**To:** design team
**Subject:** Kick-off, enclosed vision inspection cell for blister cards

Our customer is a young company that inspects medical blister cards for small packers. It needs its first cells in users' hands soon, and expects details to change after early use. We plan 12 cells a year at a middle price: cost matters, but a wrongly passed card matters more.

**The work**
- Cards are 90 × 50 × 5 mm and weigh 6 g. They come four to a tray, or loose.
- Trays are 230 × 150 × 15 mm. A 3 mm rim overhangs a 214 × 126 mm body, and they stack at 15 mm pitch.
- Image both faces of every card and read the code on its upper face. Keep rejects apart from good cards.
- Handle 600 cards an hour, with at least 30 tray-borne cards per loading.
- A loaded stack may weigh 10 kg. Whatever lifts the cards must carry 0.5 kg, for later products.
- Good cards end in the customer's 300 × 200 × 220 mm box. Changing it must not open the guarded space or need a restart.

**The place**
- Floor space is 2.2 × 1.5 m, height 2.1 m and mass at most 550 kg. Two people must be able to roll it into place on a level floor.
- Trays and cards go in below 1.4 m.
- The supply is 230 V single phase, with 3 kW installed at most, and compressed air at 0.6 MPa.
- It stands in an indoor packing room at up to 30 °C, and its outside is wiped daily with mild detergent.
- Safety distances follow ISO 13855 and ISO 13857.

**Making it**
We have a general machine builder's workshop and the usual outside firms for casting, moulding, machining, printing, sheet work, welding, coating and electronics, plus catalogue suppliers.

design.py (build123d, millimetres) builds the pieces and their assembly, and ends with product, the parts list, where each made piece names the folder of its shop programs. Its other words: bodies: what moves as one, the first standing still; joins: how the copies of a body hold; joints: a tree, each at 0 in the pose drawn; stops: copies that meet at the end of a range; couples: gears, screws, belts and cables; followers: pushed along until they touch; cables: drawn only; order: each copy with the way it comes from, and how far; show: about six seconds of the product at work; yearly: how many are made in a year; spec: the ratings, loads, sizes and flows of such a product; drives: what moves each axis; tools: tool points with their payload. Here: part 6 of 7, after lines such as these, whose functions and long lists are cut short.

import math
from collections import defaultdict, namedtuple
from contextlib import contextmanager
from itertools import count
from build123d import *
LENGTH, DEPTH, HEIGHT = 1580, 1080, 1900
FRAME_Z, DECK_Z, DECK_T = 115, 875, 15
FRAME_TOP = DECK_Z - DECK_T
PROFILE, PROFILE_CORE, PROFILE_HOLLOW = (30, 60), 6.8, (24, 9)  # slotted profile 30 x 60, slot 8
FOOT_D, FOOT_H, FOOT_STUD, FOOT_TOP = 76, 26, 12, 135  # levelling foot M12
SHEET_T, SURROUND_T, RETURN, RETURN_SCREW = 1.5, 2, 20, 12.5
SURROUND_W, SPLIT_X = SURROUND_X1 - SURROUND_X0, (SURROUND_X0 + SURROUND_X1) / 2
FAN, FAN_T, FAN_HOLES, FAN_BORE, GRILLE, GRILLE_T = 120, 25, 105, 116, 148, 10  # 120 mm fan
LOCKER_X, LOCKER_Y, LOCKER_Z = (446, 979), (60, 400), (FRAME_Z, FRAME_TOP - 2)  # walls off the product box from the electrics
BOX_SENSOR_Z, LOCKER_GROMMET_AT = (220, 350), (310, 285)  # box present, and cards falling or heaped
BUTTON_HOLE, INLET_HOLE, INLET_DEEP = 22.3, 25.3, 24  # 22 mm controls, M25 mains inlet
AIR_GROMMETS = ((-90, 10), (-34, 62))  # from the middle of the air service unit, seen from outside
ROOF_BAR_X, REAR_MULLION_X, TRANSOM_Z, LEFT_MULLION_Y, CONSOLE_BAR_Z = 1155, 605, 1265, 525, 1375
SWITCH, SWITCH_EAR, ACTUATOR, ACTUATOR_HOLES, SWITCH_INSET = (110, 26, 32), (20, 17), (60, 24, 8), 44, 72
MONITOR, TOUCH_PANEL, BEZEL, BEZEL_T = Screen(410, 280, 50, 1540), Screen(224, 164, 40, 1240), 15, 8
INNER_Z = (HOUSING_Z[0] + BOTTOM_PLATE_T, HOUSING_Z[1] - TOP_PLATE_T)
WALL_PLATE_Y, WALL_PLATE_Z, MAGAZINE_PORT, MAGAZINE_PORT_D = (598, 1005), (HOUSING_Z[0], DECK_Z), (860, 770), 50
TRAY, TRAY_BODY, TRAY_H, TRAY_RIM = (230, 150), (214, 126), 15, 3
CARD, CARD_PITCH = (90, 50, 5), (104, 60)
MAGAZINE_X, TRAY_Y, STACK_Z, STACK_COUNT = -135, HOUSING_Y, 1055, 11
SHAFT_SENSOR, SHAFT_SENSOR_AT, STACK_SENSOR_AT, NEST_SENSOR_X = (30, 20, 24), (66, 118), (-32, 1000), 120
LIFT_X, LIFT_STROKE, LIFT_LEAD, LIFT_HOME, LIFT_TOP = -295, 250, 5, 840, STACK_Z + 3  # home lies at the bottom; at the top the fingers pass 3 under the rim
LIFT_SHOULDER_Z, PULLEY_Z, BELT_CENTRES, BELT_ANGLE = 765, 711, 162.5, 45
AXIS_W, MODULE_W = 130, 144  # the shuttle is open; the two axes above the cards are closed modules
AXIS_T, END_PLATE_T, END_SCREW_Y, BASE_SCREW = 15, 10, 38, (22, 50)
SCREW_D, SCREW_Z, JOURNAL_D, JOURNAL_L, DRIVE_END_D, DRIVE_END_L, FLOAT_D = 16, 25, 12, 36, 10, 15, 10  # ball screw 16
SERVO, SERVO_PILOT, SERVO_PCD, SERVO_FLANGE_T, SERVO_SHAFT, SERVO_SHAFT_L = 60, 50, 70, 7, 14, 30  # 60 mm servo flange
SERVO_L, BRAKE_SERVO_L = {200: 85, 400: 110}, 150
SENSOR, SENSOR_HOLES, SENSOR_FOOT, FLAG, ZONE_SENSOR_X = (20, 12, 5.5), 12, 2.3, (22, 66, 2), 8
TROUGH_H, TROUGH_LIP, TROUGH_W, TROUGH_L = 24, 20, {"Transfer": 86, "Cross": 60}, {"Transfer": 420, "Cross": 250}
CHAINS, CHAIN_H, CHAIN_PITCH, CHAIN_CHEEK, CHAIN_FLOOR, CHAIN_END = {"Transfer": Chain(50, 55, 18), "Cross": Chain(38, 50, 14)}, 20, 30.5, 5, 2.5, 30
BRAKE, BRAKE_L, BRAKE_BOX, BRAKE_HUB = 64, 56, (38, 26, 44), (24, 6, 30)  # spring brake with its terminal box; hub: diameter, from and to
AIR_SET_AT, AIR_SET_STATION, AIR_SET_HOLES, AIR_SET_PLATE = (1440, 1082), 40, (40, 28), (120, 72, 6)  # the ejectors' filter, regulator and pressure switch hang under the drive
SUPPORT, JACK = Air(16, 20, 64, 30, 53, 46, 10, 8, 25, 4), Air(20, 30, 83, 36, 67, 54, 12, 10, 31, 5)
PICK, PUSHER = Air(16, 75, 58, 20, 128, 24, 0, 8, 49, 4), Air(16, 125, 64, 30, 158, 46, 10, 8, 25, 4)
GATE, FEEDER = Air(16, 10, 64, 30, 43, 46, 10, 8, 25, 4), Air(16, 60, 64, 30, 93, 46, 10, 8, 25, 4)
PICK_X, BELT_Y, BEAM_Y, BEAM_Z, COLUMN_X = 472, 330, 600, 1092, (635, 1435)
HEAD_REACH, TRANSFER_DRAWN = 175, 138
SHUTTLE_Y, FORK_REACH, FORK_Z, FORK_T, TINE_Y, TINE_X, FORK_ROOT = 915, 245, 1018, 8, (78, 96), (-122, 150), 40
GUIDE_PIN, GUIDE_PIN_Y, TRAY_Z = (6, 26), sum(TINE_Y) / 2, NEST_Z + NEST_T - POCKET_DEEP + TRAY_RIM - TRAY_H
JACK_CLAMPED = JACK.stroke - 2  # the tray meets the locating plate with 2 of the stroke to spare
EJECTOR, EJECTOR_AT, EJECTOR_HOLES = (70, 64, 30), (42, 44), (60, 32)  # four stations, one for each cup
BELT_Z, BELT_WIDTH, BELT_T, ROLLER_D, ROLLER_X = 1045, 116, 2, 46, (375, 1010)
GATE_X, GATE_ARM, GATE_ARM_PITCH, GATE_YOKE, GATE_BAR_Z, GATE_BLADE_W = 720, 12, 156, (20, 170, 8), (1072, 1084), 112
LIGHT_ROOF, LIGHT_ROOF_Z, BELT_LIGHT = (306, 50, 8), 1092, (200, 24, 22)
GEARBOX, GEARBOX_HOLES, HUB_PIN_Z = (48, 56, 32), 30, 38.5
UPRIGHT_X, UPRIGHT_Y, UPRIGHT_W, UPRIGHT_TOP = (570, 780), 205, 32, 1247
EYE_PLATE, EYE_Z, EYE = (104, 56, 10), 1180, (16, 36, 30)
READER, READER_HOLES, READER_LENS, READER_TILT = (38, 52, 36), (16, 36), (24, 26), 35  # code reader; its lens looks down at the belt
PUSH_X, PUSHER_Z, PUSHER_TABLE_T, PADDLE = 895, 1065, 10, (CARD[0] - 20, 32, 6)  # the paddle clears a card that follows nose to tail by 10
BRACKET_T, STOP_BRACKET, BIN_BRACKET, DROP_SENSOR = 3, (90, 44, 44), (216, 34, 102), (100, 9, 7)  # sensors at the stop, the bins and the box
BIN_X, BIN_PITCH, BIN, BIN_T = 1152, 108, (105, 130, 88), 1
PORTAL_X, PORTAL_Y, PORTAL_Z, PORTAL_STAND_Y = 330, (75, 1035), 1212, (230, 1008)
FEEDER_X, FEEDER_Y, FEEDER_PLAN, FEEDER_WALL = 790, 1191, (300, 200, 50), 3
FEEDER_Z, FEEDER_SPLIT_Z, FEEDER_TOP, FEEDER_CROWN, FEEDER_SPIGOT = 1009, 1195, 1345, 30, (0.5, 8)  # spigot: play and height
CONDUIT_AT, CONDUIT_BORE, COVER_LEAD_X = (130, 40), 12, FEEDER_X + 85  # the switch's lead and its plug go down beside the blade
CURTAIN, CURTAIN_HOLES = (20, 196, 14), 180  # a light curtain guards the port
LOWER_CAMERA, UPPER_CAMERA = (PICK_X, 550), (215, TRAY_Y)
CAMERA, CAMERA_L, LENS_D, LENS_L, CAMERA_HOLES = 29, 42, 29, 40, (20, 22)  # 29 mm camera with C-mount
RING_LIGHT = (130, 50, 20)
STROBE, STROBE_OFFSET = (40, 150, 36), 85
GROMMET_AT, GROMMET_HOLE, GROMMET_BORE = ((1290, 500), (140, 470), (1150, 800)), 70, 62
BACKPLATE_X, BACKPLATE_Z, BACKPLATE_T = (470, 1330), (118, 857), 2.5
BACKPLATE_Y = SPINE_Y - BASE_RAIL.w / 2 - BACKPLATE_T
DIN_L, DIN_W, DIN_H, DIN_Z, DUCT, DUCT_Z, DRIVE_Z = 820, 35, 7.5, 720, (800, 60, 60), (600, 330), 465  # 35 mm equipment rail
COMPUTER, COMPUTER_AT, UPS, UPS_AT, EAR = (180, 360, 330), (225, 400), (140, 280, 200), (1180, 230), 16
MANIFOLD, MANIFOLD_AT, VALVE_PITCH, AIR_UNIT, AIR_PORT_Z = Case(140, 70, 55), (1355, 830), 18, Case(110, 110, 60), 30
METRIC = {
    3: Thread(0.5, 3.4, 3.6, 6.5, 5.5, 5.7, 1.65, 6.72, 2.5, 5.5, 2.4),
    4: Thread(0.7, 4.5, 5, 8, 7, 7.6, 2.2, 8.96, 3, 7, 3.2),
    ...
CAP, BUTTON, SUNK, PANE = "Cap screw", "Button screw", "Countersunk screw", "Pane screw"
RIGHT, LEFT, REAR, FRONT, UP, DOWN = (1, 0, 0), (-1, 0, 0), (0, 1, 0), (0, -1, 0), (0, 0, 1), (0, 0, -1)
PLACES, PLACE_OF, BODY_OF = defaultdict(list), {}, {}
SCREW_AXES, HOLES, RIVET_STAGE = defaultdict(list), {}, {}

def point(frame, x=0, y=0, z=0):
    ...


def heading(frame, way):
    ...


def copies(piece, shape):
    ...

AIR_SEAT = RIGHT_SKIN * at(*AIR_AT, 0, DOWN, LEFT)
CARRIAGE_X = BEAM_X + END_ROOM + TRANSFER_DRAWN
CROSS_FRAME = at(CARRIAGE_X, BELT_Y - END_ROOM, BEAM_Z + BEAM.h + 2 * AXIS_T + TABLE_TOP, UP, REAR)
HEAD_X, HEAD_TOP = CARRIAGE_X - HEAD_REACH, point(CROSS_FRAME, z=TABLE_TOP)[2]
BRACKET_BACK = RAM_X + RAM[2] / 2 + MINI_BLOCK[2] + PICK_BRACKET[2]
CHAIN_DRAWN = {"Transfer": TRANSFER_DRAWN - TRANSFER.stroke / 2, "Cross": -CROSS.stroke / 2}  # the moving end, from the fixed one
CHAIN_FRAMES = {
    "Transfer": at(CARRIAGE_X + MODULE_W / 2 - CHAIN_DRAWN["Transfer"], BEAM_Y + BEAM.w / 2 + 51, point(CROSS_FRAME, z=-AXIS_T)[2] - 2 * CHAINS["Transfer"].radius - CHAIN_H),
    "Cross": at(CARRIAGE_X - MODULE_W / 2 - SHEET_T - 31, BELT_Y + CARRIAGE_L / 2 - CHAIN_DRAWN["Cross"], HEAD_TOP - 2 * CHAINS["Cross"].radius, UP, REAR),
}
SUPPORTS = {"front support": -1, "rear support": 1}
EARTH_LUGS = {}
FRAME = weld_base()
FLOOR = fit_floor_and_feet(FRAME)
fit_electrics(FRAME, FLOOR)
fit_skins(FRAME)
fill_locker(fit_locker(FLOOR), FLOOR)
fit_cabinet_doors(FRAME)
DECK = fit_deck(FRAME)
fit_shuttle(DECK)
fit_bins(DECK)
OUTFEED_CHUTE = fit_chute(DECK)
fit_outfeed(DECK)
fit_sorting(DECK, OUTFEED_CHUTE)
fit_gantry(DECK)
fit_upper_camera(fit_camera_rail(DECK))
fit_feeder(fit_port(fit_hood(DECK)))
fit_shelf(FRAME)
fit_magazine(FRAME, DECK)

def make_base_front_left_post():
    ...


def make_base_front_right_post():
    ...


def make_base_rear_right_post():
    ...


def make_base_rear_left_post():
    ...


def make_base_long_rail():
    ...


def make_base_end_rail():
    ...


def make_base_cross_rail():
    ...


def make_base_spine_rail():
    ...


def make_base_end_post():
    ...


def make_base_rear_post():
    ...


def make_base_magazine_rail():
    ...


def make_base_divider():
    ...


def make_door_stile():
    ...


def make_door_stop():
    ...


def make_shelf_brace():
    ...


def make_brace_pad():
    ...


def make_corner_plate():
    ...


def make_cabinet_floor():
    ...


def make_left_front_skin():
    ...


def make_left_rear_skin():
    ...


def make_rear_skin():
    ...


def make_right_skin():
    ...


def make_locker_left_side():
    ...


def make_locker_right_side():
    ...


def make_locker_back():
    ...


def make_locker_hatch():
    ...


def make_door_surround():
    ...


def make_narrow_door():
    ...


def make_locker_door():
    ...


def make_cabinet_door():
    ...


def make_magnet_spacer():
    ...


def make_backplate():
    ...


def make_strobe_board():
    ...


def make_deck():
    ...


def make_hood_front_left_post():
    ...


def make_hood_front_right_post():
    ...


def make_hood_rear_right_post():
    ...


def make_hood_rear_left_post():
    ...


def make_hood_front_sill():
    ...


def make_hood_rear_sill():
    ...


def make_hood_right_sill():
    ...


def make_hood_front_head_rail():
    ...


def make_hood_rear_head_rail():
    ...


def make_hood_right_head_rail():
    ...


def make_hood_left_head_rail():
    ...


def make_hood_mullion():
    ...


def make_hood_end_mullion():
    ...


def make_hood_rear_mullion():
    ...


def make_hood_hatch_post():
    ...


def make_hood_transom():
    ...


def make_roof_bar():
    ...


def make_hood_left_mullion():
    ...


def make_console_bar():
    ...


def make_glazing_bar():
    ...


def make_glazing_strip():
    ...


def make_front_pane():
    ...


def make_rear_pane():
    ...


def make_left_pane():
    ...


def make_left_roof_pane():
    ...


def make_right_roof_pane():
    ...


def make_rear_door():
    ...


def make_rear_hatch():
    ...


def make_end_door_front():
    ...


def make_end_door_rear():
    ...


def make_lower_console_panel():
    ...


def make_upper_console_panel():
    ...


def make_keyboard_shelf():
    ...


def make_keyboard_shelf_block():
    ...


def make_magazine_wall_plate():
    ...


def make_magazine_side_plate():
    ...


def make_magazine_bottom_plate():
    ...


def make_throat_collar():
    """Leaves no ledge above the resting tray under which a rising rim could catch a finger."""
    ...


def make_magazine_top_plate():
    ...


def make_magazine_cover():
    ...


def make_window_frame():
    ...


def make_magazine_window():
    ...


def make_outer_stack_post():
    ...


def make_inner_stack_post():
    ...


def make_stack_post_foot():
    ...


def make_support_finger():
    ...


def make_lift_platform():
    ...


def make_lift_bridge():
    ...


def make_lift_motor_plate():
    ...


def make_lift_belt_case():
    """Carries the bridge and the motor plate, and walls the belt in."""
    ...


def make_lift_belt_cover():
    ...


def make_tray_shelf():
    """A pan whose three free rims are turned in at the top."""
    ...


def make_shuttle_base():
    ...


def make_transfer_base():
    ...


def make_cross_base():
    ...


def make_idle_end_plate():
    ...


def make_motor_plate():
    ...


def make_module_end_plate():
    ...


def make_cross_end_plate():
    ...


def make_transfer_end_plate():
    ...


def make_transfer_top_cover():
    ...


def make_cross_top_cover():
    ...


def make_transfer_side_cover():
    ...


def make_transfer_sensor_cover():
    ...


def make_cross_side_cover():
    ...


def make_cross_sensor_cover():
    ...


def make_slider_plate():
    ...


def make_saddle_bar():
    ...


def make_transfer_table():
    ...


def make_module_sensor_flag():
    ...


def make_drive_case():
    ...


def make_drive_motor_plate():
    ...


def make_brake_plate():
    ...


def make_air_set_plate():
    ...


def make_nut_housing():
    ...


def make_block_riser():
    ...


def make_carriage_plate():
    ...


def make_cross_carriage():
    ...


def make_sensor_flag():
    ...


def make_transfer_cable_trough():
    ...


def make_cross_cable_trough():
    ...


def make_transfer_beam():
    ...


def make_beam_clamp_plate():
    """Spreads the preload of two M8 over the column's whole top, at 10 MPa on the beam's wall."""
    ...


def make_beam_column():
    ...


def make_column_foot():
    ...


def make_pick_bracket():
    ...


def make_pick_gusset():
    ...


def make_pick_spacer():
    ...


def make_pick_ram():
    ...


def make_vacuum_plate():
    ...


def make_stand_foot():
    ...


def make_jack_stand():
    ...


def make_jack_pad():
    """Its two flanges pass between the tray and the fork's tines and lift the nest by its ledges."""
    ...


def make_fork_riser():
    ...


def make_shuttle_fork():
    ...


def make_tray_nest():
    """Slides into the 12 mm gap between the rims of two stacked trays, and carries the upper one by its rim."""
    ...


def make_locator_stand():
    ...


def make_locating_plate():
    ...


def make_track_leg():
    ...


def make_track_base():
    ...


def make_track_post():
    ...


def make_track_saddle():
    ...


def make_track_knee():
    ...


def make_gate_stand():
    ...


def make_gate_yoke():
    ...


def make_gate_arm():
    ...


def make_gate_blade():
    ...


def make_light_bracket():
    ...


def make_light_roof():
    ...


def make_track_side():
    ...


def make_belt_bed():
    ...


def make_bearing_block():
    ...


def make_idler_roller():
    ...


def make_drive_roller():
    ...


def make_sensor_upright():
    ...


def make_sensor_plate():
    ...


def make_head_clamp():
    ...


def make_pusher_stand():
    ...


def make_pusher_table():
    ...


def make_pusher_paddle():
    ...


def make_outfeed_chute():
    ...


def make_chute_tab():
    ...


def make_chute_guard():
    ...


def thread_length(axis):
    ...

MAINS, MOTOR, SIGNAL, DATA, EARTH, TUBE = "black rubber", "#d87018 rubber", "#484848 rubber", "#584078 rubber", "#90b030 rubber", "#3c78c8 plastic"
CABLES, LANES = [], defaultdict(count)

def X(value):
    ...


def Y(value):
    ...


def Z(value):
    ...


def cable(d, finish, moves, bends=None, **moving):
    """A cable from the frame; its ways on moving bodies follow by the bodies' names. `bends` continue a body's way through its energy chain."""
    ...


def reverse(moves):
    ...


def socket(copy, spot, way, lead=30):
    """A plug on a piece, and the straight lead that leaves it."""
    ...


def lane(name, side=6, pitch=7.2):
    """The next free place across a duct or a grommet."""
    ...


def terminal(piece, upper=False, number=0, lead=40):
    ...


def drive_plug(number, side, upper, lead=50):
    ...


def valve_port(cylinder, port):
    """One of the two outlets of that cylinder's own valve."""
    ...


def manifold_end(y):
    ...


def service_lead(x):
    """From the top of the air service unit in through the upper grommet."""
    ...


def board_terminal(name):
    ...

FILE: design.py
def into_duct(start):
    """From a unit on the backplate into the next duct, which is open to the front."""
    z = DUCT_Z[start[0][2] < DUCT_Z[1]]
    up, back = lane(z, 7)
    return [*start, Z(z + up), Y(BACKPLATE_Y - DUCT[2] / 2 - 2 + back)]


def wire(d, finish, start, end):
    """Between two units on the backplate, along the upper duct."""
    way = into_duct(start)
    cable(d, finish, [*way, X(end[0][0]), Y(end[-1][1]), *end[::-1]])


def jumper(d, finish, start, end):
    """Straight across the fronts of two units."""
    y = min(start[1][1], end[1][1])
    cable(d, finish, [*start, Y(y), (end[0][0], y, end[0][2]), end[0]])


DUCT_END = (BACKPLATE_X[0] - 10, BACKPLATE_X[1] + 25)
RIGHT_GROMMET, LEFT_GROMMET, REAR_GROMMET = GROMMET_AT
ON_DECK, RESET_BUTTON = DECK_Z + 22, "Push button-1"


def through_deck(start, grommet):
    """From the cabinet up through a grommet; gives the way and the moves that reach its lane from above."""
    dx, dy = lane(grommet)
    x, y, way = grommet[0] + dx, grommet[1] + dy, into_duct(start) if start[0][0] > BACKPLATE_X[0] else [*start, Z(DUCT_Z[0] + 70)]
    if grommet == LEFT_GROMMET and start[0][2] < DUCT_Z[1]:
        way += [X(DUCT_END[0] + dx), Z(DUCT_Z[0] + dy)]
    if grommet == REAR_GROMMET:
        way += [X(DUCT_END[1] + 20 + dx) if start[0][0] > BACKPLATE_X[0] else X(start[0][0]), Y(y)]
    return [*way, X(x), Y(y), Z(FRAME_TOP)], X(x), Y(y)


def field(d, finish, start, grommet, device, last=Y):
    """To a device above the deck. Its way is given from the device; the last move to the grommet runs along `last`."""
    way, to_x, to_y = through_deck(start, grommet)
    cable(d, finish, way + reverse([*device, *((to_x, to_y) if last is Y else (to_y, to_x))]))


def above(grommet):
    """The next free place in a grommet, at the height at which lines cross the deck."""
    dx, dy = lane(grommet)
    return grommet[0] + dx, grommet[1] + dy, ON_DECK + 10


def to_magazine(d, finish, start, device):
    """Cables come from the ducts; tubes go down the rear grommet and pass behind the backplate."""
    dy, dz = lane("magazine port", 5, 7)
    y, z = MAGAZINE_PORT[0] + dy, MAGAZINE_PORT[1] + dz
    if finish == TUBE:
        down = above(REAR_GROMMET)
        way = [*start, (*down[:2], None), Z(z), X(down[0] - 60), Y(y)]
    else:
        way = [*into_duct(start), X(DUCT_END[0] - 40 + dy), Y(y), Z(z)]
    cable(d, finish, [*way, X(0)] + reverse([*device, Z(z), Y(y)]))


def deck_tube(start, device):
    """From the manifold along the deck, between the gantry's lines and the rear grommet."""
    y = TRAY_Y - 38 - 5 * next(LANES["deck tubes"])
    cable(4, TUBE, [*start, Y(y), Z(ON_DECK)] + reverse([*device, Z(ON_DECK), Y(y)]))


def in_cabinet(d, finish, start, device):
    """To a device on the right or rear skin, past the right end of the backplate."""
    way = into_duct(start)
    x, y, z = device[-1]
    cable(d, finish, [*way, X(DUCT_END[1] + 10 + lane("right end")[1]), Y(y), Z(z), *device[::-1]])


def servo_plugs(copy, length, way):
    """Motor and encoder plug, entered from the side or from the top."""
    spot = (10 * way[0], SERVO / 2 + 5 + 8 * way[1])
    return [(d, finish, socket(copy, (*spot, z - length), way, 45)) for d, finish, z in ((7, MOTOR, 38), (6, DATA, 12))]


def cylinder_lines(copy, air):
    """Two tubes from the manifold and two reed switch leads."""
    tubes = [(4, TUBE, valve_port(copy, port), socket(copy, (air.w / 2 + 12, 0, z), RIGHT, 25 + 6 * port)) for port, z in enumerate((-9, 9 - air.length))]
    return tubes + [(2.5, SIGNAL, terminal("PLC"), socket(copy, (air.w / 2 + 3, 0, z), RIGHT, 24)) for z in (-20, 20 - air.length)]


def sensor_lead(number):
    side = -1 if number % 3 == 1 else 1
    return socket(f"Limit sensor-{number}", (side * SENSOR[0] / 2, 0, SENSOR[2] / 2), (side, 0, 0), 12)


def switch_plug(number, x, lead=14):
    """Number 0 is the switch of the locker's door, which is fitted first."""
    return socket(f"Door switch-{number + 1}", (x, SWITCH[1] / 2, SWITCH[2] / 2), REAR, lead)


def computer_port():
    return socket("Computer-1", (15 * next(LANES["computer"]) - 40, COMPUTER[1] / 2 - 40, COMPUTER[2]), UP)


def lay_cabinet():
    isolator = lambda y: socket("Isolator-1", (0, y, -60), DOWN, 45)
    cable(11, MAINS, [*socket("Mains inlet-1", (0, -4, -INLET_DEEP), DOWN, 125), Z(isolator(-4)[0][2]), isolator(-4)[0]])
    breaker = terminal("Circuit breaker", True, lead=100)
    cable(11, MAINS, [*isolator(4), Y(breaker[1][1]), X(breaker[0][0]), *breaker[::-1]])
    wire(8, MAINS, terminal("Circuit breaker", lead=70), terminal("Mains filter", lead=70))
    wire(8, MAINS, terminal("Mains filter", lead=70), terminal("Terminal row", lead=70))
    for number in (0, 1):
        jumper(8, MAINS, terminal("Terminal row", True, lead=110 + 10 * number), terminal("Branch breaker", True, number))
    jumper(7, MAINS, terminal("Contactor", True), terminal("Contactor", True, 1))
    wire(7, MAINS, terminal("Branch breaker", lead=50), terminal("Power supply", lead=50))
    for number in range(1, 5):
        wire(7, MAINS, terminal("Contactor", number=1, lead=50), drive_plug(number, -1, True))
        wire(6, DATA, terminal("PLC", lead=50), drive_plug(number, 1, True))
        wire(4, SIGNAL, terminal("Safety relay"), drive_plug(number, 1, True, 30))  # safe stop, then torque off
    jumper(4, SIGNAL, terminal("Safety relay", True), terminal("PLC", True))  # state
    for d, finish, piece in ((5, SIGNAL, "Power supply"), (4, SIGNAL, "PLC"), (4, SIGNAL, "Safety relay")):
        wire(d, finish, terminal("Terminal row", lead=50), terminal(piece))
    wire(4, SIGNAL, terminal("Terminal row"), drive_plug(1, 1, True, 40))
    jumper(4, SIGNAL, terminal("Safety relay", True), terminal("Motor relay", True))
    jumper(4, SIGNAL, terminal("PLC", True, lead=90), terminal("Motor relay", True))
    for number in (0, 1):
        wire(3, SIGNAL, terminal("Safety relay"), terminal("Contactor", number=number))  # coil
        jumper(3, SIGNAL, terminal("Safety relay", True, lead=60 + 10 * number), terminal("Contactor", True, number))  # mirror contact
    jumper(7, MAINS, terminal("Branch breaker", number=1), terminal("Contactor", lead=60))
    wire(4, SIGNAL, terminal("Terminal row"), board_terminal("supply"))
    in_cabinet(4, SIGNAL, terminal("Safety relay"), service_lead(-1.5))  # dump valve and its feedback
    in_cabinet(3, SIGNAL, terminal("PLC"), service_lead(-5))  # pressure switch
    ups = lambda x: socket("Backup supply-1", (x, UPS[1] / 2 - 30, UPS[2]), UP, 230)
    cable(7, MAINS, [*into_duct(terminal("Branch breaker", lead=60)), X(ups(30)[0][0]), Y(ups(30)[0][1]), ups(30)[0]])
    port = computer_port()
    cable(7, MAINS, [*ups(-30), Y(LOCKER_Y[1] + 25), X(port[0][0]), Y(port[0][1]), port[0]])
    cable(4, SIGNAL, [*isolator(0), Y(ups(0)[0][1]), X(ups(0)[0][0]), ups(0)[0]])
    port = computer_port()
    cable(5, DATA, [*into_duct(terminal("PLC", lead=50)), X(port[0][0]), Y(port[0][1]), port[0]])
    in_cabinet(4, SIGNAL, terminal("Safety relay"), socket("Emergency stop-1", (0, 0, -47), DOWN))
    for number in (1, 2):
        in_cabinet(4, SIGNAL, terminal("Terminal row"), socket(f"Fan frame-{number}", (-FAN / 2, 40, FAN_T / 2), LEFT))
    (x, y), rise = AIR_GROMMETS[0], above(REAR_GROMMET)
    supply = [point(AIR_SEAT, *spot) for spot in ((-AIR_UNIT.w / 2, y, AIR_PORT_Z), (x, y, AIR_PORT_Z), (x, y, -60))]
    cable(8, TUBE, [*supply, (*rise[:2], None), rise, *manifold_end(-20)[::-1]])
    camera = socket("Camera-1", (0, 0, -CAMERA_L / 2 - 6), DOWN, 60)
    cable(5, DATA, [*computer_port(), Z(camera[1][2]), *camera[::-1]])
    for start in (terminal("PLC"), board_terminal("triggers")):
        plug = socket("Camera-1", (CAMERA / 2, 0, -CAMERA_L / 2 + 6), RIGHT, 30)
        cable(3, SIGNAL, [*into_duct(start), X(DUCT_END[0] - 60), Y(plug[1][1] - 40), X(plug[1][0]), Z(plug[1][2]), *plug[::-1]])


def lay_locker():
    y, z = LOCKER_GROMMET_AT
    for copy, size, dz in (("Presence sensor-1", SENSOR, -2), ("Drop sensor-1", DROP_SENSOR, 2)):
        device = [*socket(copy, (size[0] / 2, 0, size[2] / 2), RIGHT, 15), (LOCKER_X[1] - 16, y, z + dz), X(LOCKER_X[1] + 40), Y(LOCKER_Y[1] + 50), X(LOCKER_X[1] - 40 + dz)]
        cable(3, SIGNAL, [*into_duct(terminal("PLC")), device[-1], device[-2], *reverse(device)])

def lay_locker_switch():
    """Along the locker's right side and out through its grommet, beside the sensors' leads."""
    y, z = LOCKER_GROMMET_AT
    device = [*switch_plug(0, 0), X(LOCKER_X[1] - 9.5), Y(y + 4), Z(z), X(LOCKER_X[1] + 34), Y(LOCKER_Y[1] + 44), X(LOCKER_X[1] - 33)]
    cable(4, SIGNAL, [*into_duct(terminal("Safety relay")), device[-1], device[-2], *reverse(device)])


def lay_deck():
    down = Z(ON_DECK)
    for copy in (*(f"Push button-{k}" for k in range(1, 6)), "Emergency stop-2"):
        field(4, SIGNAL, terminal("Safety relay" if copy in (RESET_BUTTON, "Emergency stop-2") else "PLC"), LEFT_GROMMET, [*socket(copy, (0, 0, -47), DOWN, 25 + 4 * int(copy[-1])), down])
    for copy, screen, source in (("Touch panel-1", TOUCH_PANEL, terminal("PLC", lead=50)), ("Monitor-1", MONITOR, computer_port())):
        for d, finish, start, x in ((4, SIGNAL, terminal("Terminal row"), -60), (5, DATA, source, -70)):
            field(d, finish, start, LEFT_GROMMET, [*socket(copy, (x, 30 - screen.h / 2, -screen.deep), DOWN, 25), down])
    for number in (1, 2):
        x, y, _ = point(PLACE_OF[f"Bar strobe-{number}"])
        field(4, SIGNAL, board_terminal("bar lights"), LEFT_GROMMET, [(x, y - STROBE[1] / 2, ON_DECK - 8), Y(y - STROBE[1] / 2 - 30), down], X)
    for d, finish, start, device in cylinder_lines("Jack cylinder-1", JACK):
        if finish == TUBE:
            deck_tube(start, device)
        else:
            field(d, finish, start, LEFT_GROMMET, [*device, X(PICK_X - 130 - d), down])
    cable(7, SIGNAL, [*through_deck(terminal("PLC", lead=60), REAR_GROMMET)[0], Z(ON_DECK + 10), *manifold_end(20)[::-1]])
    for number, grommet in ((1, LEFT_GROMMET), (2, LEFT_GROMMET), (3, REAR_GROMMET)):
        plug, lead = sensor_lead(number)
        under_flag = (lead[0] + math.copysign(20, lead[0] - plug[0]), None, DECK_Z + 1.5)
        field(3, SIGNAL, terminal("PLC"), grommet, [plug, lead, under_flag, Y(SHUTTLE_Y - 110), down])
    for side, (d, finish, plug) in zip((-1, 1), servo_plugs("Servo 200 W-1", SERVO_L[200], RIGHT)):
        field(d, finish, drive_plug(2, side, False), REAR_GROMMET, plug, X)
    down_the_post = [X(PORTAL_X - 40), Y(TRAY_Y + 90), Z(PORTAL_Z + PROFILE[1] / 2), Y(PORTAL_STAND_Y[1] - 50), Z(PORTAL_Z - 80), X(PORTAL_X + 45), Y(PORTAL_STAND_Y[1]), Z(ON_DECK + 5)]
    field(5, DATA, computer_port(), REAR_GROMMET, [*socket("Camera-2", (CAMERA / 2, 0, -CAMERA_L / 2 + 6), RIGHT, 30), *down_the_post])
    for start in (terminal("PLC"), board_terminal("triggers")):
        field(3, SIGNAL, start, REAR_GROMMET, [*socket("Camera-2", (CAMERA / 2, 0, -CAMERA_L / 2 + 14), RIGHT, 36), *down_the_post])
    field(3, SIGNAL, terminal("PLC"), LEFT_GROMMET, [*socket("Tray sensor-1", (SENSOR[0] / 2, 0, SENSOR[2] / 2), RIGHT, 30), down])
    field(4, SIGNAL, board_terminal("ring light"), REAR_GROMMET, [*socket("Ring light-1", (RING_LIGHT[0] / 2 - 10, 0, RING_LIGHT[2]), UP, 80), *down_the_post])
    for switches, grommet, to_mullion in (((1, 2), REAR_GROMMET, X(REAR_MULLION_X - 12)), ((3,), REAR_GROMMET, X(REAR_MULLION_X - 6)), ((4, 5), RIGHT_GROMMET, Y(DEPTH / 2 - 12)), ((6, 7), RIGHT_GROMMET, Y(DEPTH / 2 - 6))):
        for upper, lower in zip(switches, switches[1:]):  # the two switches of a door lie in series
            cable(4, SIGNAL, [*switch_plug(upper, 0), to_mullion, *reverse([*switch_plug(lower, -10), to_mullion])])
        field(4, SIGNAL, terminal("Safety relay"), grommet, [*switch_plug(switches[-1], 10), to_mullion, Z(ON_DECK + 5)])
    for side, (d, finish, plug) in zip((-1, 1), servo_plugs("Servo 400 W-1", SERVO_L[400], LEFT)):
        field(d, finish, drive_plug(3, side, False), RIGHT_GROMMET, [*plug, Z(BEAM_Z - 40), X(LENGTH - 75 + 4 * side), Z(ON_DECK + 10)], X)
    brake = socket("Screw brake-1", (0, -BRAKE / 2 - BRAKE_BOX[1], BRAKE_BOX[2] / 2 - BRAKE_L), FRONT)
    field(4, MOTOR, drive_plug(3, -1, True, 30), RIGHT_GROMMET, [*brake, Z(ON_DECK + 10)], X)
    field(3, SIGNAL, terminal("PLC"), RIGHT_GROMMET, [*socket("Ejector air set-1", (-AIR_SET_STATION - 2, -15, AIR_SET_STATION + 8), FRONT), down])
    for number in (4, 5, 6):
        field(3, SIGNAL, drive_plug(4, 1, True, 20) if number == 5 else terminal("PLC"), RIGHT_GROMMET, [*sensor_lead(number), down if number == 5 else Z(BEAM_Z + 4 * number - 10)])
    past_belt = [down, Y(BELT_Y + 100), X(ROLLER_X[1])]
    field(5, MOTOR, terminal("Motor relay", lead=50), RIGHT_GROMMET, [*socket("Belt gear motor-1", (0, -GEARBOX[1] / 2 - 65, GEARBOX[2] / 2), FRONT), *past_belt[1:]], X)
    for number in (1, 2):
        field(3, SIGNAL, terminal("PLC"), RIGHT_GROMMET, [*socket(f"Photo sensor-{number}", (0, -EYE[1] / 2, EYE[2] / 4), FRONT), X(GATE_X + (-80, 60)[number - 1]), *past_belt], X)
        reader = socket(f"Code reader-{number}", (READER[0] / 2 + 24, 0, READER[2] / 2), RIGHT, 20)
        field(5, DATA, computer_port(), LEFT_GROMMET, [*reader, Z(GATE_BAR_Z[1] + 35), Y(UPRIGHT_Y - 35), down, X(LEFT_GROMMET[0] + 30)])
    for unit, inset in (("PLC", 20), ("Terminal row", 30)):  # the belt light's switched 24 V and its return
        field(4, SIGNAL, terminal(unit), RIGHT_GROMMET, [*socket("Belt light-1", (BELT_LIGHT[0] / 2 - inset, BELT_LIGHT[1] / 2, BELT_LIGHT[2] / 2), REAR, 15), *past_belt], X)
    behind_shuttle = [Y(DEPTH - 62), Z(ON_DECK + 5)]
    for number, side in ((1, -1), (2, 1)):  # the curtain's leads enter the port below its lowest beam
        field(4, SIGNAL, terminal("Safety relay"), REAR_GROMMET, [*socket(f"Light curtain-{number}", (side * CURTAIN[0] / 2, 4 - CURTAIN[1] / 2, CURTAIN[2] / 2), (side, 0, 0)), *behind_shuttle])
    down_the_conduit = [Y(FEEDER_Y + CONDUIT_AT[1]), X(FEEDER_X + CONDUIT_AT[0]), Z(FEEDER_Z + FEEDER.t / 2), X(COVER_LEAD_X)]
    hatch = reverse([*switch_plug(3, -10, 20), X(REAR_MULLION_X)])
    cable(4, SIGNAL, [*switch_plug(8, 0), *down_the_conduit, *behind_shuttle, X(REAR_MULLION_X), *hatch])  # the feeder cover's switch lies in series with the hatch's, in both channels
    for d, finish, start, device in cylinder_lines("Feeder cylinder-1", FEEDER):
        if finish == TUBE:
            cable(d, TUBE, [*start, *behind_shuttle] + reverse([*device, *behind_shuttle]))
        else:
            field(d, finish, start, REAR_GROMMET, [*device, *behind_shuttle])
    for d, finish, start, device in cylinder_lines("Gate cylinder-1", GATE):
        if finish == TUBE:
            deck_tube(start, [*device, Y(BELT_Y + 120)])
        else:
            field(d, finish, start, RIGHT_GROMMET, [*device, Y(BELT_Y + 100), X(ROLLER_X[1])], X)
    for d, finish, start, device in cylinder_lines("Pusher cylinder-1", PUSHER):
        if finish == TUBE:
            deck_tube(start, device)
        else:
            field(d, finish, start, RIGHT_GROMMET, [*device, *past_belt], X)
    end = lambda number, side, lead: socket(f"Presence sensor-{number}", (side * SENSOR[0] / 2, 0, SENSOR[2] / 2), (side, 0, 0), lead)
    over_bracket = [Z(DECK_Z + BIN_BRACKET[2] + 14), Y(BELT_Y + 120), down]
    for number, inward in ((2, 1), (3, -1)):
        field(3, SIGNAL, terminal("PLC"), RIGHT_GROMMET, [*end(number, inward, (BIN_PITCH - SENSOR[0]) / 2 - 2), *over_bracket], X)
        field(3, SIGNAL, terminal("PLC"), RIGHT_GROMMET, [*socket(f"Drop sensor-{number}", (0, DROP_SENSOR[1] / 2, DROP_SENSOR[2] / 2), REAR, 5), *over_bracket], X)
    for number, lead in ((4, 12), (5, 16)):
        field(3, SIGNAL, terminal("PLC"), RIGHT_GROMMET, [*socket(f"Presence sensor-{number}", (0, -SENSOR[1] / 2, SENSOR[2] / 2), FRONT, lead), Y(BELT_Y + 100), *past_belt], X)


def chain_bend(label, body, across, inward=0):
    """A line's way round the bend of an energy chain; the bend stays where it is drawn"""
    place, chain = CHAIN_FRAMES[label], CHAINS[label]
    bend, radius = (CHAIN_DRAWN[label] + chain.links * CHAIN_PITCH - math.pi * chain.radius) / 2, chain.radius - inward
    spots = ((bend, -radius, RIGHT), (bend + radius, 0, UP), (bend, radius, LEFT))
    return [[body, point(place, x, across, CHAIN_H / 2 + chain.radius + z), heading(place, way)] for x, z, way in spots]


def lay_chain(label, fixed, moving):
    """The links between a chain's two ends are drawn as the bands of their cheeks"""
    place, chain, d = CHAIN_FRAMES[label], CHAINS[label], CHAIN_CHEEK
    for y in (-(chain.inside + d) / 2, (chain.inside + d) / 2):
        for z in (d / 2 + k * d for k in range(CHAIN_H // d)):
            start, end = point(place, 0, y, z), point(place, CHAIN_DRAWN[label], y, 2 * chain.radius + CHAIN_H - z)
            way = [[fixed, start, heading(place, RIGHT)], *chain_bend(label, fixed, y, z - CHAIN_H / 2), [moving, end, heading(place, LEFT)]]
            CABLES.append({"d": d, "finish": "black plastic", "through": way})


def lay_gantry():
    """Side by side through the transfer's energy chain, and for the pick head on through the cross slide's."""
    under_base, left = point(CROSS_FRAME, z=-AXIS_T)[2] - CHAIN_H / 2, CARRIAGE_X - MODULE_W / 2 - SHEET_T
    on_cross_base = [(d, finish, drive_plug(4, side, False), [*plug, X(left - 20 - 4 * side), Z(under_base)]) for side, (d, finish, plug) in zip((-1, 1), servo_plugs("Servo 200 W-2", SERVO_L[200], LEFT))]
    for k, number in enumerate((9, 8, 7)):
        device = [*sensor_lead(number), Z(under_base), X(left - TROUGH_W["Cross"] - 7 - 3.5 * k), *([Z(under_base + 25)] if k else [])]
        on_cross_base.append((3, SIGNAL, drive_plug(3, 1, True, 20) if number == 8 else terminal("PLC"), device))
    ejector = lambda y: [*socket("Vacuum ejector-1", (EJECTOR[0] / 2, 15 + y, 10), RIGHT, 65), Y(BELT_Y - 5)]
    air_set = lambda side: socket("Ejector air set-1", (side * 1.5 * AIR_SET_STATION, 0, AIR_SET_STATION / 2), (side, 0, 0), 25)
    on_head = [(d, finish, start, [*device, Z(HEAD_TOP + 80), X(BRACKET_BACK + 15), Y(BELT_Y - 5)]) for d, finish, start, device in cylinder_lines("Pick cylinder-1", PICK)]
    on_head += [(5, SIGNAL, terminal("PLC"), ejector(5)), (6, TUBE, [*air_set(-1), Z(ON_DECK + 5)], ejector(-5))]
    cable(6, TUBE, [*service_lead(3.5), (*above(REAR_GROMMET)[:2], None), Z(ON_DECK + 5), Y(BEAM_Y + 90)] + reverse([*air_set(1), Z(ON_DECK + 5), Y(BEAM_Y + 90)]))
    ends = lambda label, across: [point(CHAIN_FRAMES[label], x, across, CHAIN_H / 2 + z) for x, z in ((0, 0), (CHAIN_DRAWN[label], 2 * CHAINS[label].radius))]
    across, head_across = CHAINS["Transfer"].inside / 2 - 2, CHAINS["Cross"].inside / 2 - 5
    for line in on_cross_base + on_head:
        d, finish, start, device = line
        (x, y, z), moving = ends("Transfer", across - d / 2)
        way = [*start, Y(y), Z(ON_DECK + 5)] if finish == TUBE else [*through_deck(start, RIGHT_GROMMET)[0], Z(ON_DECK + 5), Y(y)]
        way += [X(x - 95), Z(z), X(x)]
        bends, across = {"frame": chain_bend("Transfer", "frame", across - d / 2)}, across - d
        if line in on_cross_base:
            cable(d, finish, way, bends, transfer=reverse([*device, Y(y), Z(under_base), moving]))
            continue
        (x, y, z), on_carriage = ends("Cross", head_across - d / 2)
        bends["transfer"], head_across = chain_bend("Cross", "transfer", head_across - d / 2), head_across - d
        under = [moving, X(left - TROUGH_W["Cross"] - 14), Z(under_base + 55), Y(y - 75), X(x), Z(z), Y(y)]
        cable(d, finish, way, bends, transfer=under, cross=reverse([*device, X(x), Z(on_carriage[2]), on_carriage]))
    for number in range(1, 5):
        port = socket("Vacuum ejector-1", (-EJECTOR[0] / 2, EJECTOR[1] / 4 * (2.5 - number), 10), LEFT, 45)
        bight = [*socket(f"Vacuum fitting-{number}", (0, 0, 17), UP, 16 + 6 * number), Y(BELT_Y - 57), X(HEAD_X - 94 + 5 * number), Z(HEAD_TOP - 50)]
        cable(4, TUBE, None, cross=port, pick=reverse(bight))
    lay_chain("Transfer", "frame", "transfer")
    lay_chain("Cross", "transfer", "cross")


def lay_magazine():
    plugs = servo_plugs("Brake servo 400 W-1", BRAKE_SERVO_L, REAR)
    brake = (4, SIGNAL, [*socket("Brake servo 400 W-1", (10, SERVO / 2 + 5, 38 - BRAKE_SERVO_L), RIGHT, 20), X(-70)])
    for side, (d, finish, plug) in zip((-1, 1, -1), [*plugs, brake]):
        to_magazine(d, finish, drive_plug(1, side, False), plug)
    for number in (10, 11, 12):
        to_magazine(3, SIGNAL, terminal("PLC"), [*socket(f"Limit sensor-{number}", (SENSOR[0] / 2, 0, SENSOR[2] / 2), RIGHT, 20), X(-4 * number)])
    for number in (1, 2):
        for line in cylinder_lines(f"Support cylinder-{number}", SUPPORT):
            to_magazine(*line)
        to_magazine(4, SIGNAL, terminal("Safety relay"), [*socket(f"Shaft sensor-{number}", (0, -SHAFT_SENSOR[1] / 2, SHAFT_SENSOR[2] / 2), FRONT, 20), Z(INNER_Z[1] - 50), X(-50)])
    to_magazine(3, SIGNAL, terminal("PLC"), [*socket("Tray sensor-2", (-SENSOR[0] / 2, 0, SENSOR[2] / 2), LEFT, 20)])


def lay_earth():
    lug = lambda name, lead=20: socket(EARTH_LUGS[name], (0, 21, 2.5), REAR, lead)
    inlet, stud, row = socket("Mains inlet-1", (0, 8, -INLET_DEEP), DOWN, 25), lug("right skin", 60), terminal("Terminal row", lead=50)
    cable(4, EARTH, [*inlet, Y(stud[0][1] - 60), Z(stud[1][2]), X(stud[0][0]), *stud[::-1]])
    in_cabinet(4, EARTH, terminal("Terminal row"), socket("Mains inlet-1", (8, 0, -INLET_DEEP), DOWN, 60))
    cable(4, EARTH, [*lug("backplate", 15), Y(row[1][1]), *row[::-1]])
    for name in ("base", "deck", "magazine"):
        end = lug(name)
        x, y, z = end[1]
        cable(4, EARTH, [*into_duct(terminal("Terminal row")), X(x if name == "deck" else 110), Y(y), Z(z), *end[::-1]])
    field(4, EARTH, terminal("Terminal row"), LEFT_GROMMET, [*lug("hood"), X(100), Z(ON_DECK)])
    for name in ("narrow door", "left door", "right door"):
        end = lug(name)
        x, _, z = end[1]
        inward, past = (60, DUCT_END[0] - 50) if x < SPLIT_X else (-60, DUCT_END[1] + 60)
        last = [Y(LOCKER_Y[0] - 10), X(LOCKER_X[0] + 20)] if name == "left door" else [X(x + inward), Y(140)]
        cable(4, EARTH, [*into_duct(terminal("Terminal row")), X(past), Y(300), Z(z), *last], **{name: reverse([*end, Y(45)])})


lay_cabinet()
lay_earth()
lay_locker()
lay_deck()
lay_gantry()
lay_magazine()
lay_locker_switch()

# Ten full trays are loaded on the fingers, with the cover tray on top. The lift takes the full ones down; the cover stays on the fingers and
# shuts the shaft. For each tray the lift finds the top rim with its tray sensor and brings it 3 above the nest; the nest slides under it and
# the lift sinks. The head first blows
# off, over the funnels and with its slide up, each card that a camera hasn't passed; its vacuum switch and the bin's drop sensor must both confirm that it went there,
# or the belt stays barred. The good cards are then laid on the belt. It halts as soon as a card is seen at the stop, and runs on only when
# the pusher is back, the stop is clear and the box's drop sensor has seen the cards fall down the chute. The box holds about 200 loose
# cards, five loads; while it is full or away, belt and pusher wait, and while the locker's door is open, the whole cell does; the hood stays shut. A full or missing bin holds the head.
# The empty tray returns, and the lift passes it up through the opened fingers to the stack of empties. Trays only lie on the lift, so a
# sinking rim presses with no more than their weight.
# On the belt the gate holds each load for the code readers, and a bad code halts the belt for the operator. Loose cards come from the feeder at the rear port instead of from trays: two strokes
# bring four to the lanes' ends, and the head takes them over the lower camera to the belt, where the readers see their upper faces.
PICK_LINE, AT_MAGAZINE, FULL_TRAYS = -TRANSFER_DRAWN, MAGAZINE_X - PICK_X, (STACK_COUNT - 1) * TRAY_H
UNDER_NEST, OPEN, SHUT = TRAY_Z - 1 - FULL_TRAYS - LIFT_TOP, {name: -SUPPORT.stroke for name in SUPPORTS}, {name: 0 for name in SUPPORTS}
BELT_INDEX = [round(math.degrees((PUSH_X - HEAD_X - side * CARD_PITCH[0] / 2) / (ROLLER_D / 2 + BELT_T))) for side in (1, -1)]


def lift_under_cover(to):
    """The lift moves below the cover tray, which lies on the shut fingers."""
    return {"lift": to, "top tray": STACK_Z - LIFT_TOP - FULL_TRAYS - to}


SHOW = [
    {"move": OPEN, "seconds": 0.3},
    {"move": {"shuttle": UPPER_CAMERA[0] - PICK_X, "transfer": PICK_LINE, "lift": -FULL_TRAYS}, "seconds": 1.5},
    {"move": SHUT, "seconds": 0.3},
    {"move": {"shuttle": 0, "cross": TRAY_Y - BELT_Y, **lift_under_cover(-LIFT_STROKE)}, "seconds": 1.6},
    {"move": {"jack": JACK_CLAMPED}, "seconds": 0.3},
    {"move": {"pick": PICK.stroke}, "seconds": 0.3},
    {"move": {"pick": 0}, "seconds": 0.3},
    {"move": {"cross": LOWER_CAMERA[1] - BELT_Y, "jack": 0}, "seconds": 0.8},
    {"move": {"cross": 0, "shuttle": AT_MAGAZINE / 2}, "seconds": 0.9},
    {"move": {"transfer": BIN_X - HEAD_X, "shuttle": AT_MAGAZINE}, "seconds": 1.7},
    {"move": lift_under_cover(UNDER_NEST), "seconds": 0.6},
    {"move": lift_under_cover(-LIFT_STROKE), "seconds": 0.6},
    {"move": {"transfer": 0, "shuttle": AT_MAGAZINE / 2}, "seconds": 1.1},
    {"move": {"pick": PICK.stroke, "shuttle": -120}, "seconds": 0.5},
    {"move": {"pick": 0, "shuttle": 0, "gate": GATE.stroke, "feeder": -FEEDER.stroke}, "seconds": 0.5},
    {"move": {"outfeed": BELT_INDEX[0], "lift": -FULL_TRAYS, "top tray": 0, "transfer": PICK_LINE, "feeder": 0}, "seconds": 1.4},
    {"move": {"pusher": PUSHER.stroke, **OPEN}, "seconds": 0.5},
    {"move": {"pusher": 0, "lift": -100}, "seconds": 0.5},
    {"move": {"outfeed": BELT_INDEX[1], "lift": 0, "cross": TRAY_Y - BELT_Y, "feeder": -FEEDER.stroke}, "seconds": 1.6},
    {"move": {"pusher": PUSHER.stroke, **SHUT, "transfer": FEEDER_X - HEAD_X, "feeder": 0}, "seconds": 0.7},
    {"move": {"pusher": 0, "gate": 0, "pick": PICK.stroke}, "seconds": 0.5},
    {"move": {"pick": 0}, "seconds": 0.3},
    {"move": {"transfer": PICK_LINE}, "seconds": 0.7},
    {"move": {"cross": 0}, "seconds": 1.6},
    {"move": {"transfer": 0}, "seconds": 0.4},
]


# ---------------------------------------------------------------- materials and bought units
FRAME_BLUE, MOTOR_BLUE = "#0a0a58 paint", "#23234f paint"
STAINLESS, ALUMINIUM = "stainless steel 304", "aluminium 6061-T6"
FRAME_TUBE, FRAME_PLATE, HOOD_TUBE = (STAINLESS, FRAME_BLUE), (STAINLESS, "#a8a8a8 paint"), ("aluminium 6063-T6", FRAME_BLUE)
GREY_SHEET, PALE_SHEET, SLATE_SHEET = (STAINLESS, "#828282 paint"), (STAINLESS, "#96b4b0 paint"), (STAINLESS, "#868aa0 paint")
GREEN_SHEET, TEAL_SHEET = (STAINLESS, "#82ab78 paint"), (STAINLESS, "#52a8a6 paint")
BARE_STAINLESS = WELDED_STAINLESS = TURNED = (STAINLESS, "stainless steel")
GALVANISED, PLATED_STEEL, BEAM_TUBE = ("galvanised steel DX51D", "zinc steel"), ("structural steel S355", "zinc steel"), ("aluminium 6063-T6", "#606068 anodised")
ANODISED, GREY_ANODISED, SLATE_ANODISED = (ALUMINIUM, "aluminium"), (ALUMINIUM, "#828282 anodised"), (ALUMINIUM, "#868aa0 anodised")
TEAL_ANODISED, BLUE_ANODISED, BLACK_ANODISED = (ALUMINIUM, "#74c4b0 anodised"), (ALUMINIUM, "#3838d0 anodised"), (ALUMINIUM, "black anodised")
CLEAR_SHEET, BAR_STOCK = ("acrylic", "clear"), ("aluminium 6063-T6", "aluminium")
ALUMINIUM_SHEET, TEAL_BAR = ("aluminium 5052-H32", "aluminium"), ("aluminium 6063-T6", TEAL_ANODISED[1])
GREY_PRINT, BLUE_PRINT = ("PA12", "#6c6c70 paint"), ("PA12", "#24248c paint")
GLAZING, ACETAL, PRINTED, BOARD_STOCK = ("PC", "#505050 clear"), ("acetal (POM)", "white plastic"), ("PA12", "#c8c8c0 plastic"), ("FR4", "green plastic")

CASTOR = "swivel machine castor 75 x 32 solid polyamide on a square plate 76, holes 58, 300 kg"
DOOR_HINGE, LATCH = "zinc surface hinge 60 x 60, opens 180 degrees", "flush quarter-turn latch 62 x 108 with a key lock and a detent at both ends"
SMALL_HINGE = "aluminium surface hinge 40 x 40, opens 180 degrees"
MINI_GUIDE, SPRING_BRAKE = "miniature profile rail and carriage 12, long, cut to length, 3.7 kN", "spring-applied brake 24 V 11 W, 2 N m, enclosed, clamp hub bore 10"
RAIL = "profile rail and carriage 15, standard, cut to length, 11.4 kN"
LIFT_SCREW = f"ball screw and nut {SCREW_D} x {LIFT_LEAD}, thread {INNER_Z[1] - LIFT_SHOULDER_Z} long"
BK12, BF12, FK12 = "screw support bearing unit BK12, angular-contact pair and lock nut", "screw support bearing unit BF12, floating", "flanged screw support bearing unit FK12, angular-contact pair and lock nut"
SERVO_200, SERVO_400 = "servo motor 230 V 200 W, 0.64 N m, 3000 rpm, 17-bit absolute multi-turn encoder", "servo motor 230 V 400 W, 1.27 N m, 3000 rpm, 17-bit absolute multi-turn encoder"
BRAKE_SERVO, GEAR_MOTOR = f"{SERVO_400}, spring brake 24 V", "worm gear motor 24 V 20 W, 60 rpm, 2 N m, hollow shaft 12 with a collar for a cross pin"
SUCTION_CUP, FAN_UNIT = "bellows suction cup 20 mm, silicone, on an M5 stem, 11 N", "axial fan 120 x 120 x 25, 24 V 4 W, 135 m3/h"
MONITOR_UNIT, TOUCH_UNIT = "panel monitor 18 inch, 24 V 25 W, with brass inserts", "touch panel 9 inch, 24 V 8 W, with brass inserts"
PUSH_BUTTON, STOP_BUTTON, ISOLATOR = "push button 22 mm, 24 V, 1 NO", "mushroom emergency stop for a 22 mm hole, 24 V, two forced-opening contacts", "lockable isolator switch 2-pole, 230 V 32 A"
STANDARDS = {CAP: "ISO4762", BUTTON: "ISO7380", SUNK: "ISO10642", "Dowel": "ISO2338", "Insert": "INSERT"}


def screw_unit(axis):
    return f"ball screw and nut {SCREW_D} x {axis.lead}, thread {thread_length(axis):g} long", "bearing steel"


def cylinder_unit(air):
    return f"{'guided' if air.guide else 'twin-rod'} air cylinder {air.bore} x {air.stroke} with two reed switches" + ("" if air.guide else " and pilot check valve")


def chain_unit(label):
    chain = CHAINS[label]
    return f"energy chain 15 x {chain.inside}, bend radius {chain.radius}, {chain.links} links: end bracket with strain relief"


def male(d, pitch, z0, z1):
    return {"male": True, "d": d, "pitch": pitch, "from": [0, 0, z0], "to": [0, 0, z1]}


def female(d, pitch, z0, z1):
    return {**male(d, pitch, z0, z1), "male": False}


def rivet_nut_unit(d):
    return f"countersunk blind rivet nut M{d}, knurled, for walls of 1.5 to 3.5", "stainless steel", "stainless steel", {4: 1.1, 5: 1.7, 6: 3.4}[d], [female(d, METRIC[d].pitch, -0.8 * d, -2 * d)]


CONTROL_THREAD, JOURNAL_THREAD = [male(22, 1.5, -13, 0)], [male(JOURNAL_D, 1, -JOURNAL_L, -22)]


def made(piece, stock):
    return {piece: {"folder": piece.lower().replace(" ", "_"), "material": stock[0], "finish": stock[1]}}


def bought(piece, sold_as, material=None, finish=None, grams=None, threads=(), **more):
    """A bought part; its tapped holes are those of its hole series."""
    tapped = [{"male": False, "d": b.size, "pitch": METRIC[b.size].pitch, "from": list(b.at), "to": list(b.at + b.way * b.thread_depth)} for b in HOLES.get(piece, ()) if b.kind == "tap"]
    entry = {"bought": sold_as, "material": material, "finish": finish, "grams": grams, "threads": [*threads, *tapped], **more}
    return {piece: {key: value for key, value in entry.items() if value}}


def fasteners():
    entries = {f"Nut M{d}": {"bought": f"ISO4035 M{d}" if d == FOOT_STUD else f"ISO10511 M{d}"} for d in METRIC if f"Nut M{d}" in PLACES}
    for piece in PLACES:
        head, _, size = piece.rpartition(" ")
        if head in STANDARDS:
            entries[piece] = {"bought": f"{STANDARDS[head]} {size}"}
    return entries


def bodies():
    groups = defaultdict(list, frame=[])
    for copy, body in BODY_OF.items():
        groups[body].append(copy)
    return dict(groups)


if __name__ == "__main__":
    assembly = Compound(children=[
        *copies("Base front left post", make_base_front_left_post()),  # Base front left post
        *copies("Base front right post", make_base_front_right_post()),  # Base front right post
        *copies("Base rear right post", make_base_rear_right_post()),  # Base rear right post
        *copies("Base rear left post", make_base_rear_left_post()),  # Base rear left post
        *copies("Base long rail", make_base_long_rail()),  # Base long rail
        *copies("Base end rail", make_base_end_rail()),  # Base end rail
        *copies("Base cross rail", make_base_cross_rail()),  # Base cross rail
        *copies("Base spine rail", make_base_spine_rail()),  # Base spine rail
        *copies("Base end post", make_base_end_post()),  # Base end post
        *copies("Base rear post", make_base_rear_post()),  # Base rear post
        *copies("Base magazine rail", make_base_magazine_rail()),  # Base magazine rail
        *copies("Base divider", make_base_divider()),  # Base divider
        *copies("Door stile", make_door_stile()),  # Door stile
        *copies("Door stop", make_door_stop()),  # Door stop
        *copies("Shelf brace", make_shelf_brace()),  # Shelf brace
        *copies("Brace pad", make_brace_pad()),  # Brace pad
        *copies("Corner plate", make_corner_plate()),  # Corner plate
        *copies("Cabinet floor", make_cabinet_floor()),  # Cabinet floor
        *copies("Left front skin", make_left_front_skin()),  # Left front skin
        *copies("Left rear skin", make_left_rear_skin()),  # Left rear skin
        *copies("Rear skin", make_rear_skin()),  # Rear skin
        *copies("Right skin", make_right_skin()),  # Right skin
        *copies("Locker left side", make_locker_left_side()),  # Locker left side

        *copies("Locker right side", make_locker_right_side()),  # Locker right side
        *copies("Locker back", make_locker_back()),  # Locker back
        *copies("Locker hatch", make_locker_hatch()),  # Locker hatch
        *copies("Door surround", make_door_surround()),  # Door surround
        *copies("Narrow door", make_narrow_door()),  # Narrow door
        *copies("Locker door", make_locker_door()),  # Locker door
        *copies("Cabinet door", make_cabinet_door()),  # Cabinet door
        *copies("Magnet spacer", make_magnet_spacer()),  # Magnet spacer
        *copies("Backplate", make_backplate()),  # Backplate
        *copies("Strobe board", make_strobe_board()),  # Strobe board
        *copies("Deck", make_deck()),  # Deck
        *copies("Hood front left post", make_hood_front_left_post()),  # Hood front left post
        *copies("Hood front right post", make_hood_front_right_post()),  # Hood front right post
        *copies("Hood rear right post", make_hood_rear_right_post()),  # Hood rear right post
        *copies("Hood rear left post", make_hood_rear_left_post()),  # Hood rear left post
        *copies("Hood front sill", make_hood_front_sill()),  # Hood front sill
        *copies("Hood rear sill", make_hood_rear_sill()),  # Hood rear sill
        *copies("Hood right sill", make_hood_right_sill()),  # Hood right sill
        *copies("Hood front head rail", make_hood_front_head_rail()),  # Hood front head rail
        *copies("Hood rear head rail", make_hood_rear_head_rail()),  # Hood rear head rail
        *copies("Hood right head rail", make_hood_right_head_rail()),  # Hood right head rail
        *copies("Hood left head rail", make_hood_left_head_rail()),  # Hood left head rail
        *copies("Hood mullion", make_hood_mullion()),  # Hood mullion
        *copies("Hood end mullion", make_hood_end_mullion()),  # Hood end mullion
        *copies("Hood rear mullion", make_hood_rear_mullion()),  # Hood rear mullion
        *copies("Hood hatch post", make_hood_hatch_post()),  # Hood hatch post
        *copies("Hood transom", make_hood_transom()),  # Hood transom
        *copies("Roof bar", make_roof_bar()),  # Roof bar
        *copies("Hood left mullion", make_hood_left_mullion()),  # Hood left mullion
        *copies("Console bar", make_console_bar()),  # Console bar
        *copies("Glazing bar", make_glazing_bar()),  # Glazing bar
        *copies("Glazing strip", make_glazing_strip()),  # Glazing strip
        *copies("Front pane", make_front_pane()),  # Front pane
        *copies("Rear pane", make_rear_pane()),  # Rear pane
        *copies("Left pane", make_left_pane()),  # Left pane
        *copies("Left roof pane", make_left_roof_pane()),  # Left roof pane
        *copies("Right roof pane", make_right_roof_pane()),  # Right roof pane
        *copies("Rear door", make_rear_door()),  # Rear door
        *copies("Rear hatch", make_rear_hatch()),  # Rear hatch
        *copies("End door front", make_end_door_front()),  # End door front
        *copies("End door rear", make_end_door_rear()),  # End door rear
        *copies("Lower console panel", make_lower_console_panel()),  # Lower console panel
        *copies("Upper console panel", make_upper_console_panel()),  # Upper console panel
        *copies("Keyboard shelf", make_keyboard_shelf()),  # Keyboard shelf
        *copies("Keyboard shelf block", make_keyboard_shelf_block()),  # Keyboard shelf block
        *copies("Magazine wall plate", make_magazine_wall_plate()),  # Magazine wall plate
        *copies("Magazine side plate", make_magazine_side_plate()),  # Magazine side plate
        *copies("Magazine bottom plate", make_magazine_bottom_plate()),  # Magazine bottom plate
        *copies("Magazine top plate", make_magazine_top_plate()),  # Magazine top plate
        *copies("Throat collar", make_throat_collar()),  # Throat collar
        *copies("Magazine cover", make_magazine_cover()),  # Magazine cover
        *copies("Window frame", make_window_frame()),  # Window frame
        *copies("Magazine window", make_magazine_window()),  # Magazine window
        *copies("Outer stack post", make_outer_stack_post()),  # Outer stack post
        *copies("Inner stack post", make_inner_stack_post()),  # Inner stack post
        *copies("Stack post foot", make_stack_post_foot()),  # Stack post foot
        *copies("Support finger", make_support_finger()),  # Support finger
        *copies("Lift platform", make_lift_platform()),  # Lift platform
        *copies("Lift bridge", make_lift_bridge()),  # Lift bridge
        *copies("Lift motor plate", make_lift_motor_plate()),  # Lift motor plate
        *copies("Lift belt case", make_lift_belt_case()),  # Lift belt case
        *copies("Lift belt cover", make_lift_belt_cover()),  # Lift belt cover
        *copies("Tray shelf", make_tray_shelf()),  # Tray shelf
        *copies("Shuttle base", make_shuttle_base()),  # Shuttle base
        *copies("Transfer base", make_transfer_base()),  # Transfer base
        *copies("Cross base", make_cross_base()),  # Cross base
        *copies("Idle end plate", make_idle_end_plate()),  # Idle end plate
        *copies("Motor plate", make_motor_plate()),  # Motor plate
        *copies("Module end plate", make_module_end_plate()),  # Module end plate
        *copies("Cross end plate", make_cross_end_plate()),  # Cross end plate
        *copies("Transfer end plate", make_transfer_end_plate()),  # Transfer end plate
        *copies("Transfer top cover", make_transfer_top_cover()),  # Transfer top cover
        *copies("Cross top cover", make_cross_top_cover()),  # Cross top cover
        *copies("Transfer side cover", make_transfer_side_cover()),  # Transfer side cover
        *copies("Transfer sensor cover", make_transfer_sensor_cover()),  # Transfer sensor cover
        *copies("Cross side cover", make_cross_side_cover()),  # Cross side cover
        *copies("Cross sensor cover", make_cross_sensor_cover()),  # Cross sensor cover
        *copies("Slider plate", make_slider_plate()),  # Slider plate
        *copies("Saddle bar", make_saddle_bar()),  # Saddle bar
        *copies("Transfer table", make_transfer_table()),  # Transfer table
        *copies("Module sensor flag", make_module_sensor_flag()),  # Module sensor flag
        *copies("Drive case", make_drive_case()),  # Drive case
        *copies("Drive motor plate", make_drive_motor_plate()),  # Drive motor plate
        *copies("Brake plate", make_brake_plate()),  # Brake plate
        *copies("Air set plate", make_air_set_plate()),  # Air set plate
        *copies("Nut housing", make_nut_housing()),  # Nut housing
        *copies("Block riser", make_block_riser()),  # Block riser
        *copies("Carriage plate", make_carriage_plate()),  # Carriage plate
        *copies("Cross carriage", make_cross_carriage()),  # Cross carriage
        *copies("Sensor flag", make_sensor_flag()),  # Sensor flag
        *copies("Transfer cable trough", make_transfer_cable_trough()),  # Transfer cable trough
        *copies("Cross cable trough", make_cross_cable_trough()),  # Cross cable trough
        *copies("Transfer beam", make_transfer_beam()),  # Transfer beam
        *copies("Beam clamp plate", make_beam_clamp_plate()),  # Beam clamp plate
        *copies("Beam column", make_beam_column()),  # Beam column
        *copies("Column foot", make_column_foot()),  # Column foot
        *copies("Pick bracket", make_pick_bracket()),  # Pick bracket
        *copies("Pick gusset", make_pick_gusset()),  # Pick gusset
        *copies("Pick spacer", make_pick_spacer()),  # Pick spacer
        *copies("Pick ram", make_pick_ram()),  # Pick ram
        *copies("Vacuum plate", make_vacuum_plate()),  # Vacuum plate
        *copies("Stand foot", make_stand_foot()),  # Stand foot
        *copies("Jack stand", make_jack_stand()),  # Jack stand
        *copies("Jack pad", make_jack_pad()),  # Jack pad
        *copies("Fork riser", make_fork_riser()),  # Fork riser
        *copies("Shuttle fork", make_shuttle_fork()),  # Shuttle fork
        *copies("Tray nest", make_tray_nest()),  # Tray nest
        *copies("Locator stand", make_locator_stand()),  # Locator stand
        *copies("Locating plate", make_locating_plate()),  # Locating plate
        *copies("Track leg", make_track_leg()),  # Track leg
        *copies("Track base", make_track_base()),  # Track base
        *copies("Track post", make_track_post()),  # Track post
        *copies("Track saddle", make_track_saddle()),  # Track saddle
        *copies("Track knee", make_track_knee()),  # Track knee
        *copies("Gate stand", make_gate_stand()),  # Gate stand
        *copies("Gate yoke", make_gate_yoke()),  # Gate yoke
        *copies("Gate arm", make_gate_arm()),  # Gate arm
        *copies("Gate blade", make_gate_blade()),  # Gate blade
        *copies("Light bracket", make_light_bracket()),  # Light bracket
        *copies("Light roof", make_light_roof()),  # Light roof
        *copies("Track side", make_track_side()),  # Track side
        *copies("Belt bed", make_belt_bed()),  # Belt bed
        *copies("Bearing block", make_bearing_block()),  # Bearing block
        *copies("Idler roller", make_idler_roller()),  # Idler roller
        *copies("Drive roller", make_drive_roller()),  # Drive roller
        *copies("Sensor upright", make_sensor_upright()),  # Sensor upright
        *copies("Sensor plate", make_sensor_plate()),  # Sensor plate
        *copies("Head clamp", make_head_clamp()),  # Head clamp
        *copies("Pusher stand", make_pusher_stand()),  # Pusher stand
        *copies("Pusher table", make_pusher_table()),  # Pusher table
        *copies("Pusher paddle", make_pusher_paddle()),  # Pusher paddle
        *copies("Outfeed chute", make_outfeed_chute()),  # Outfeed chute
        *copies("Chute tab", make_chute_tab()),  # Chute tab
        *copies("Chute guard", make_chute_guard()),  # Chute guard
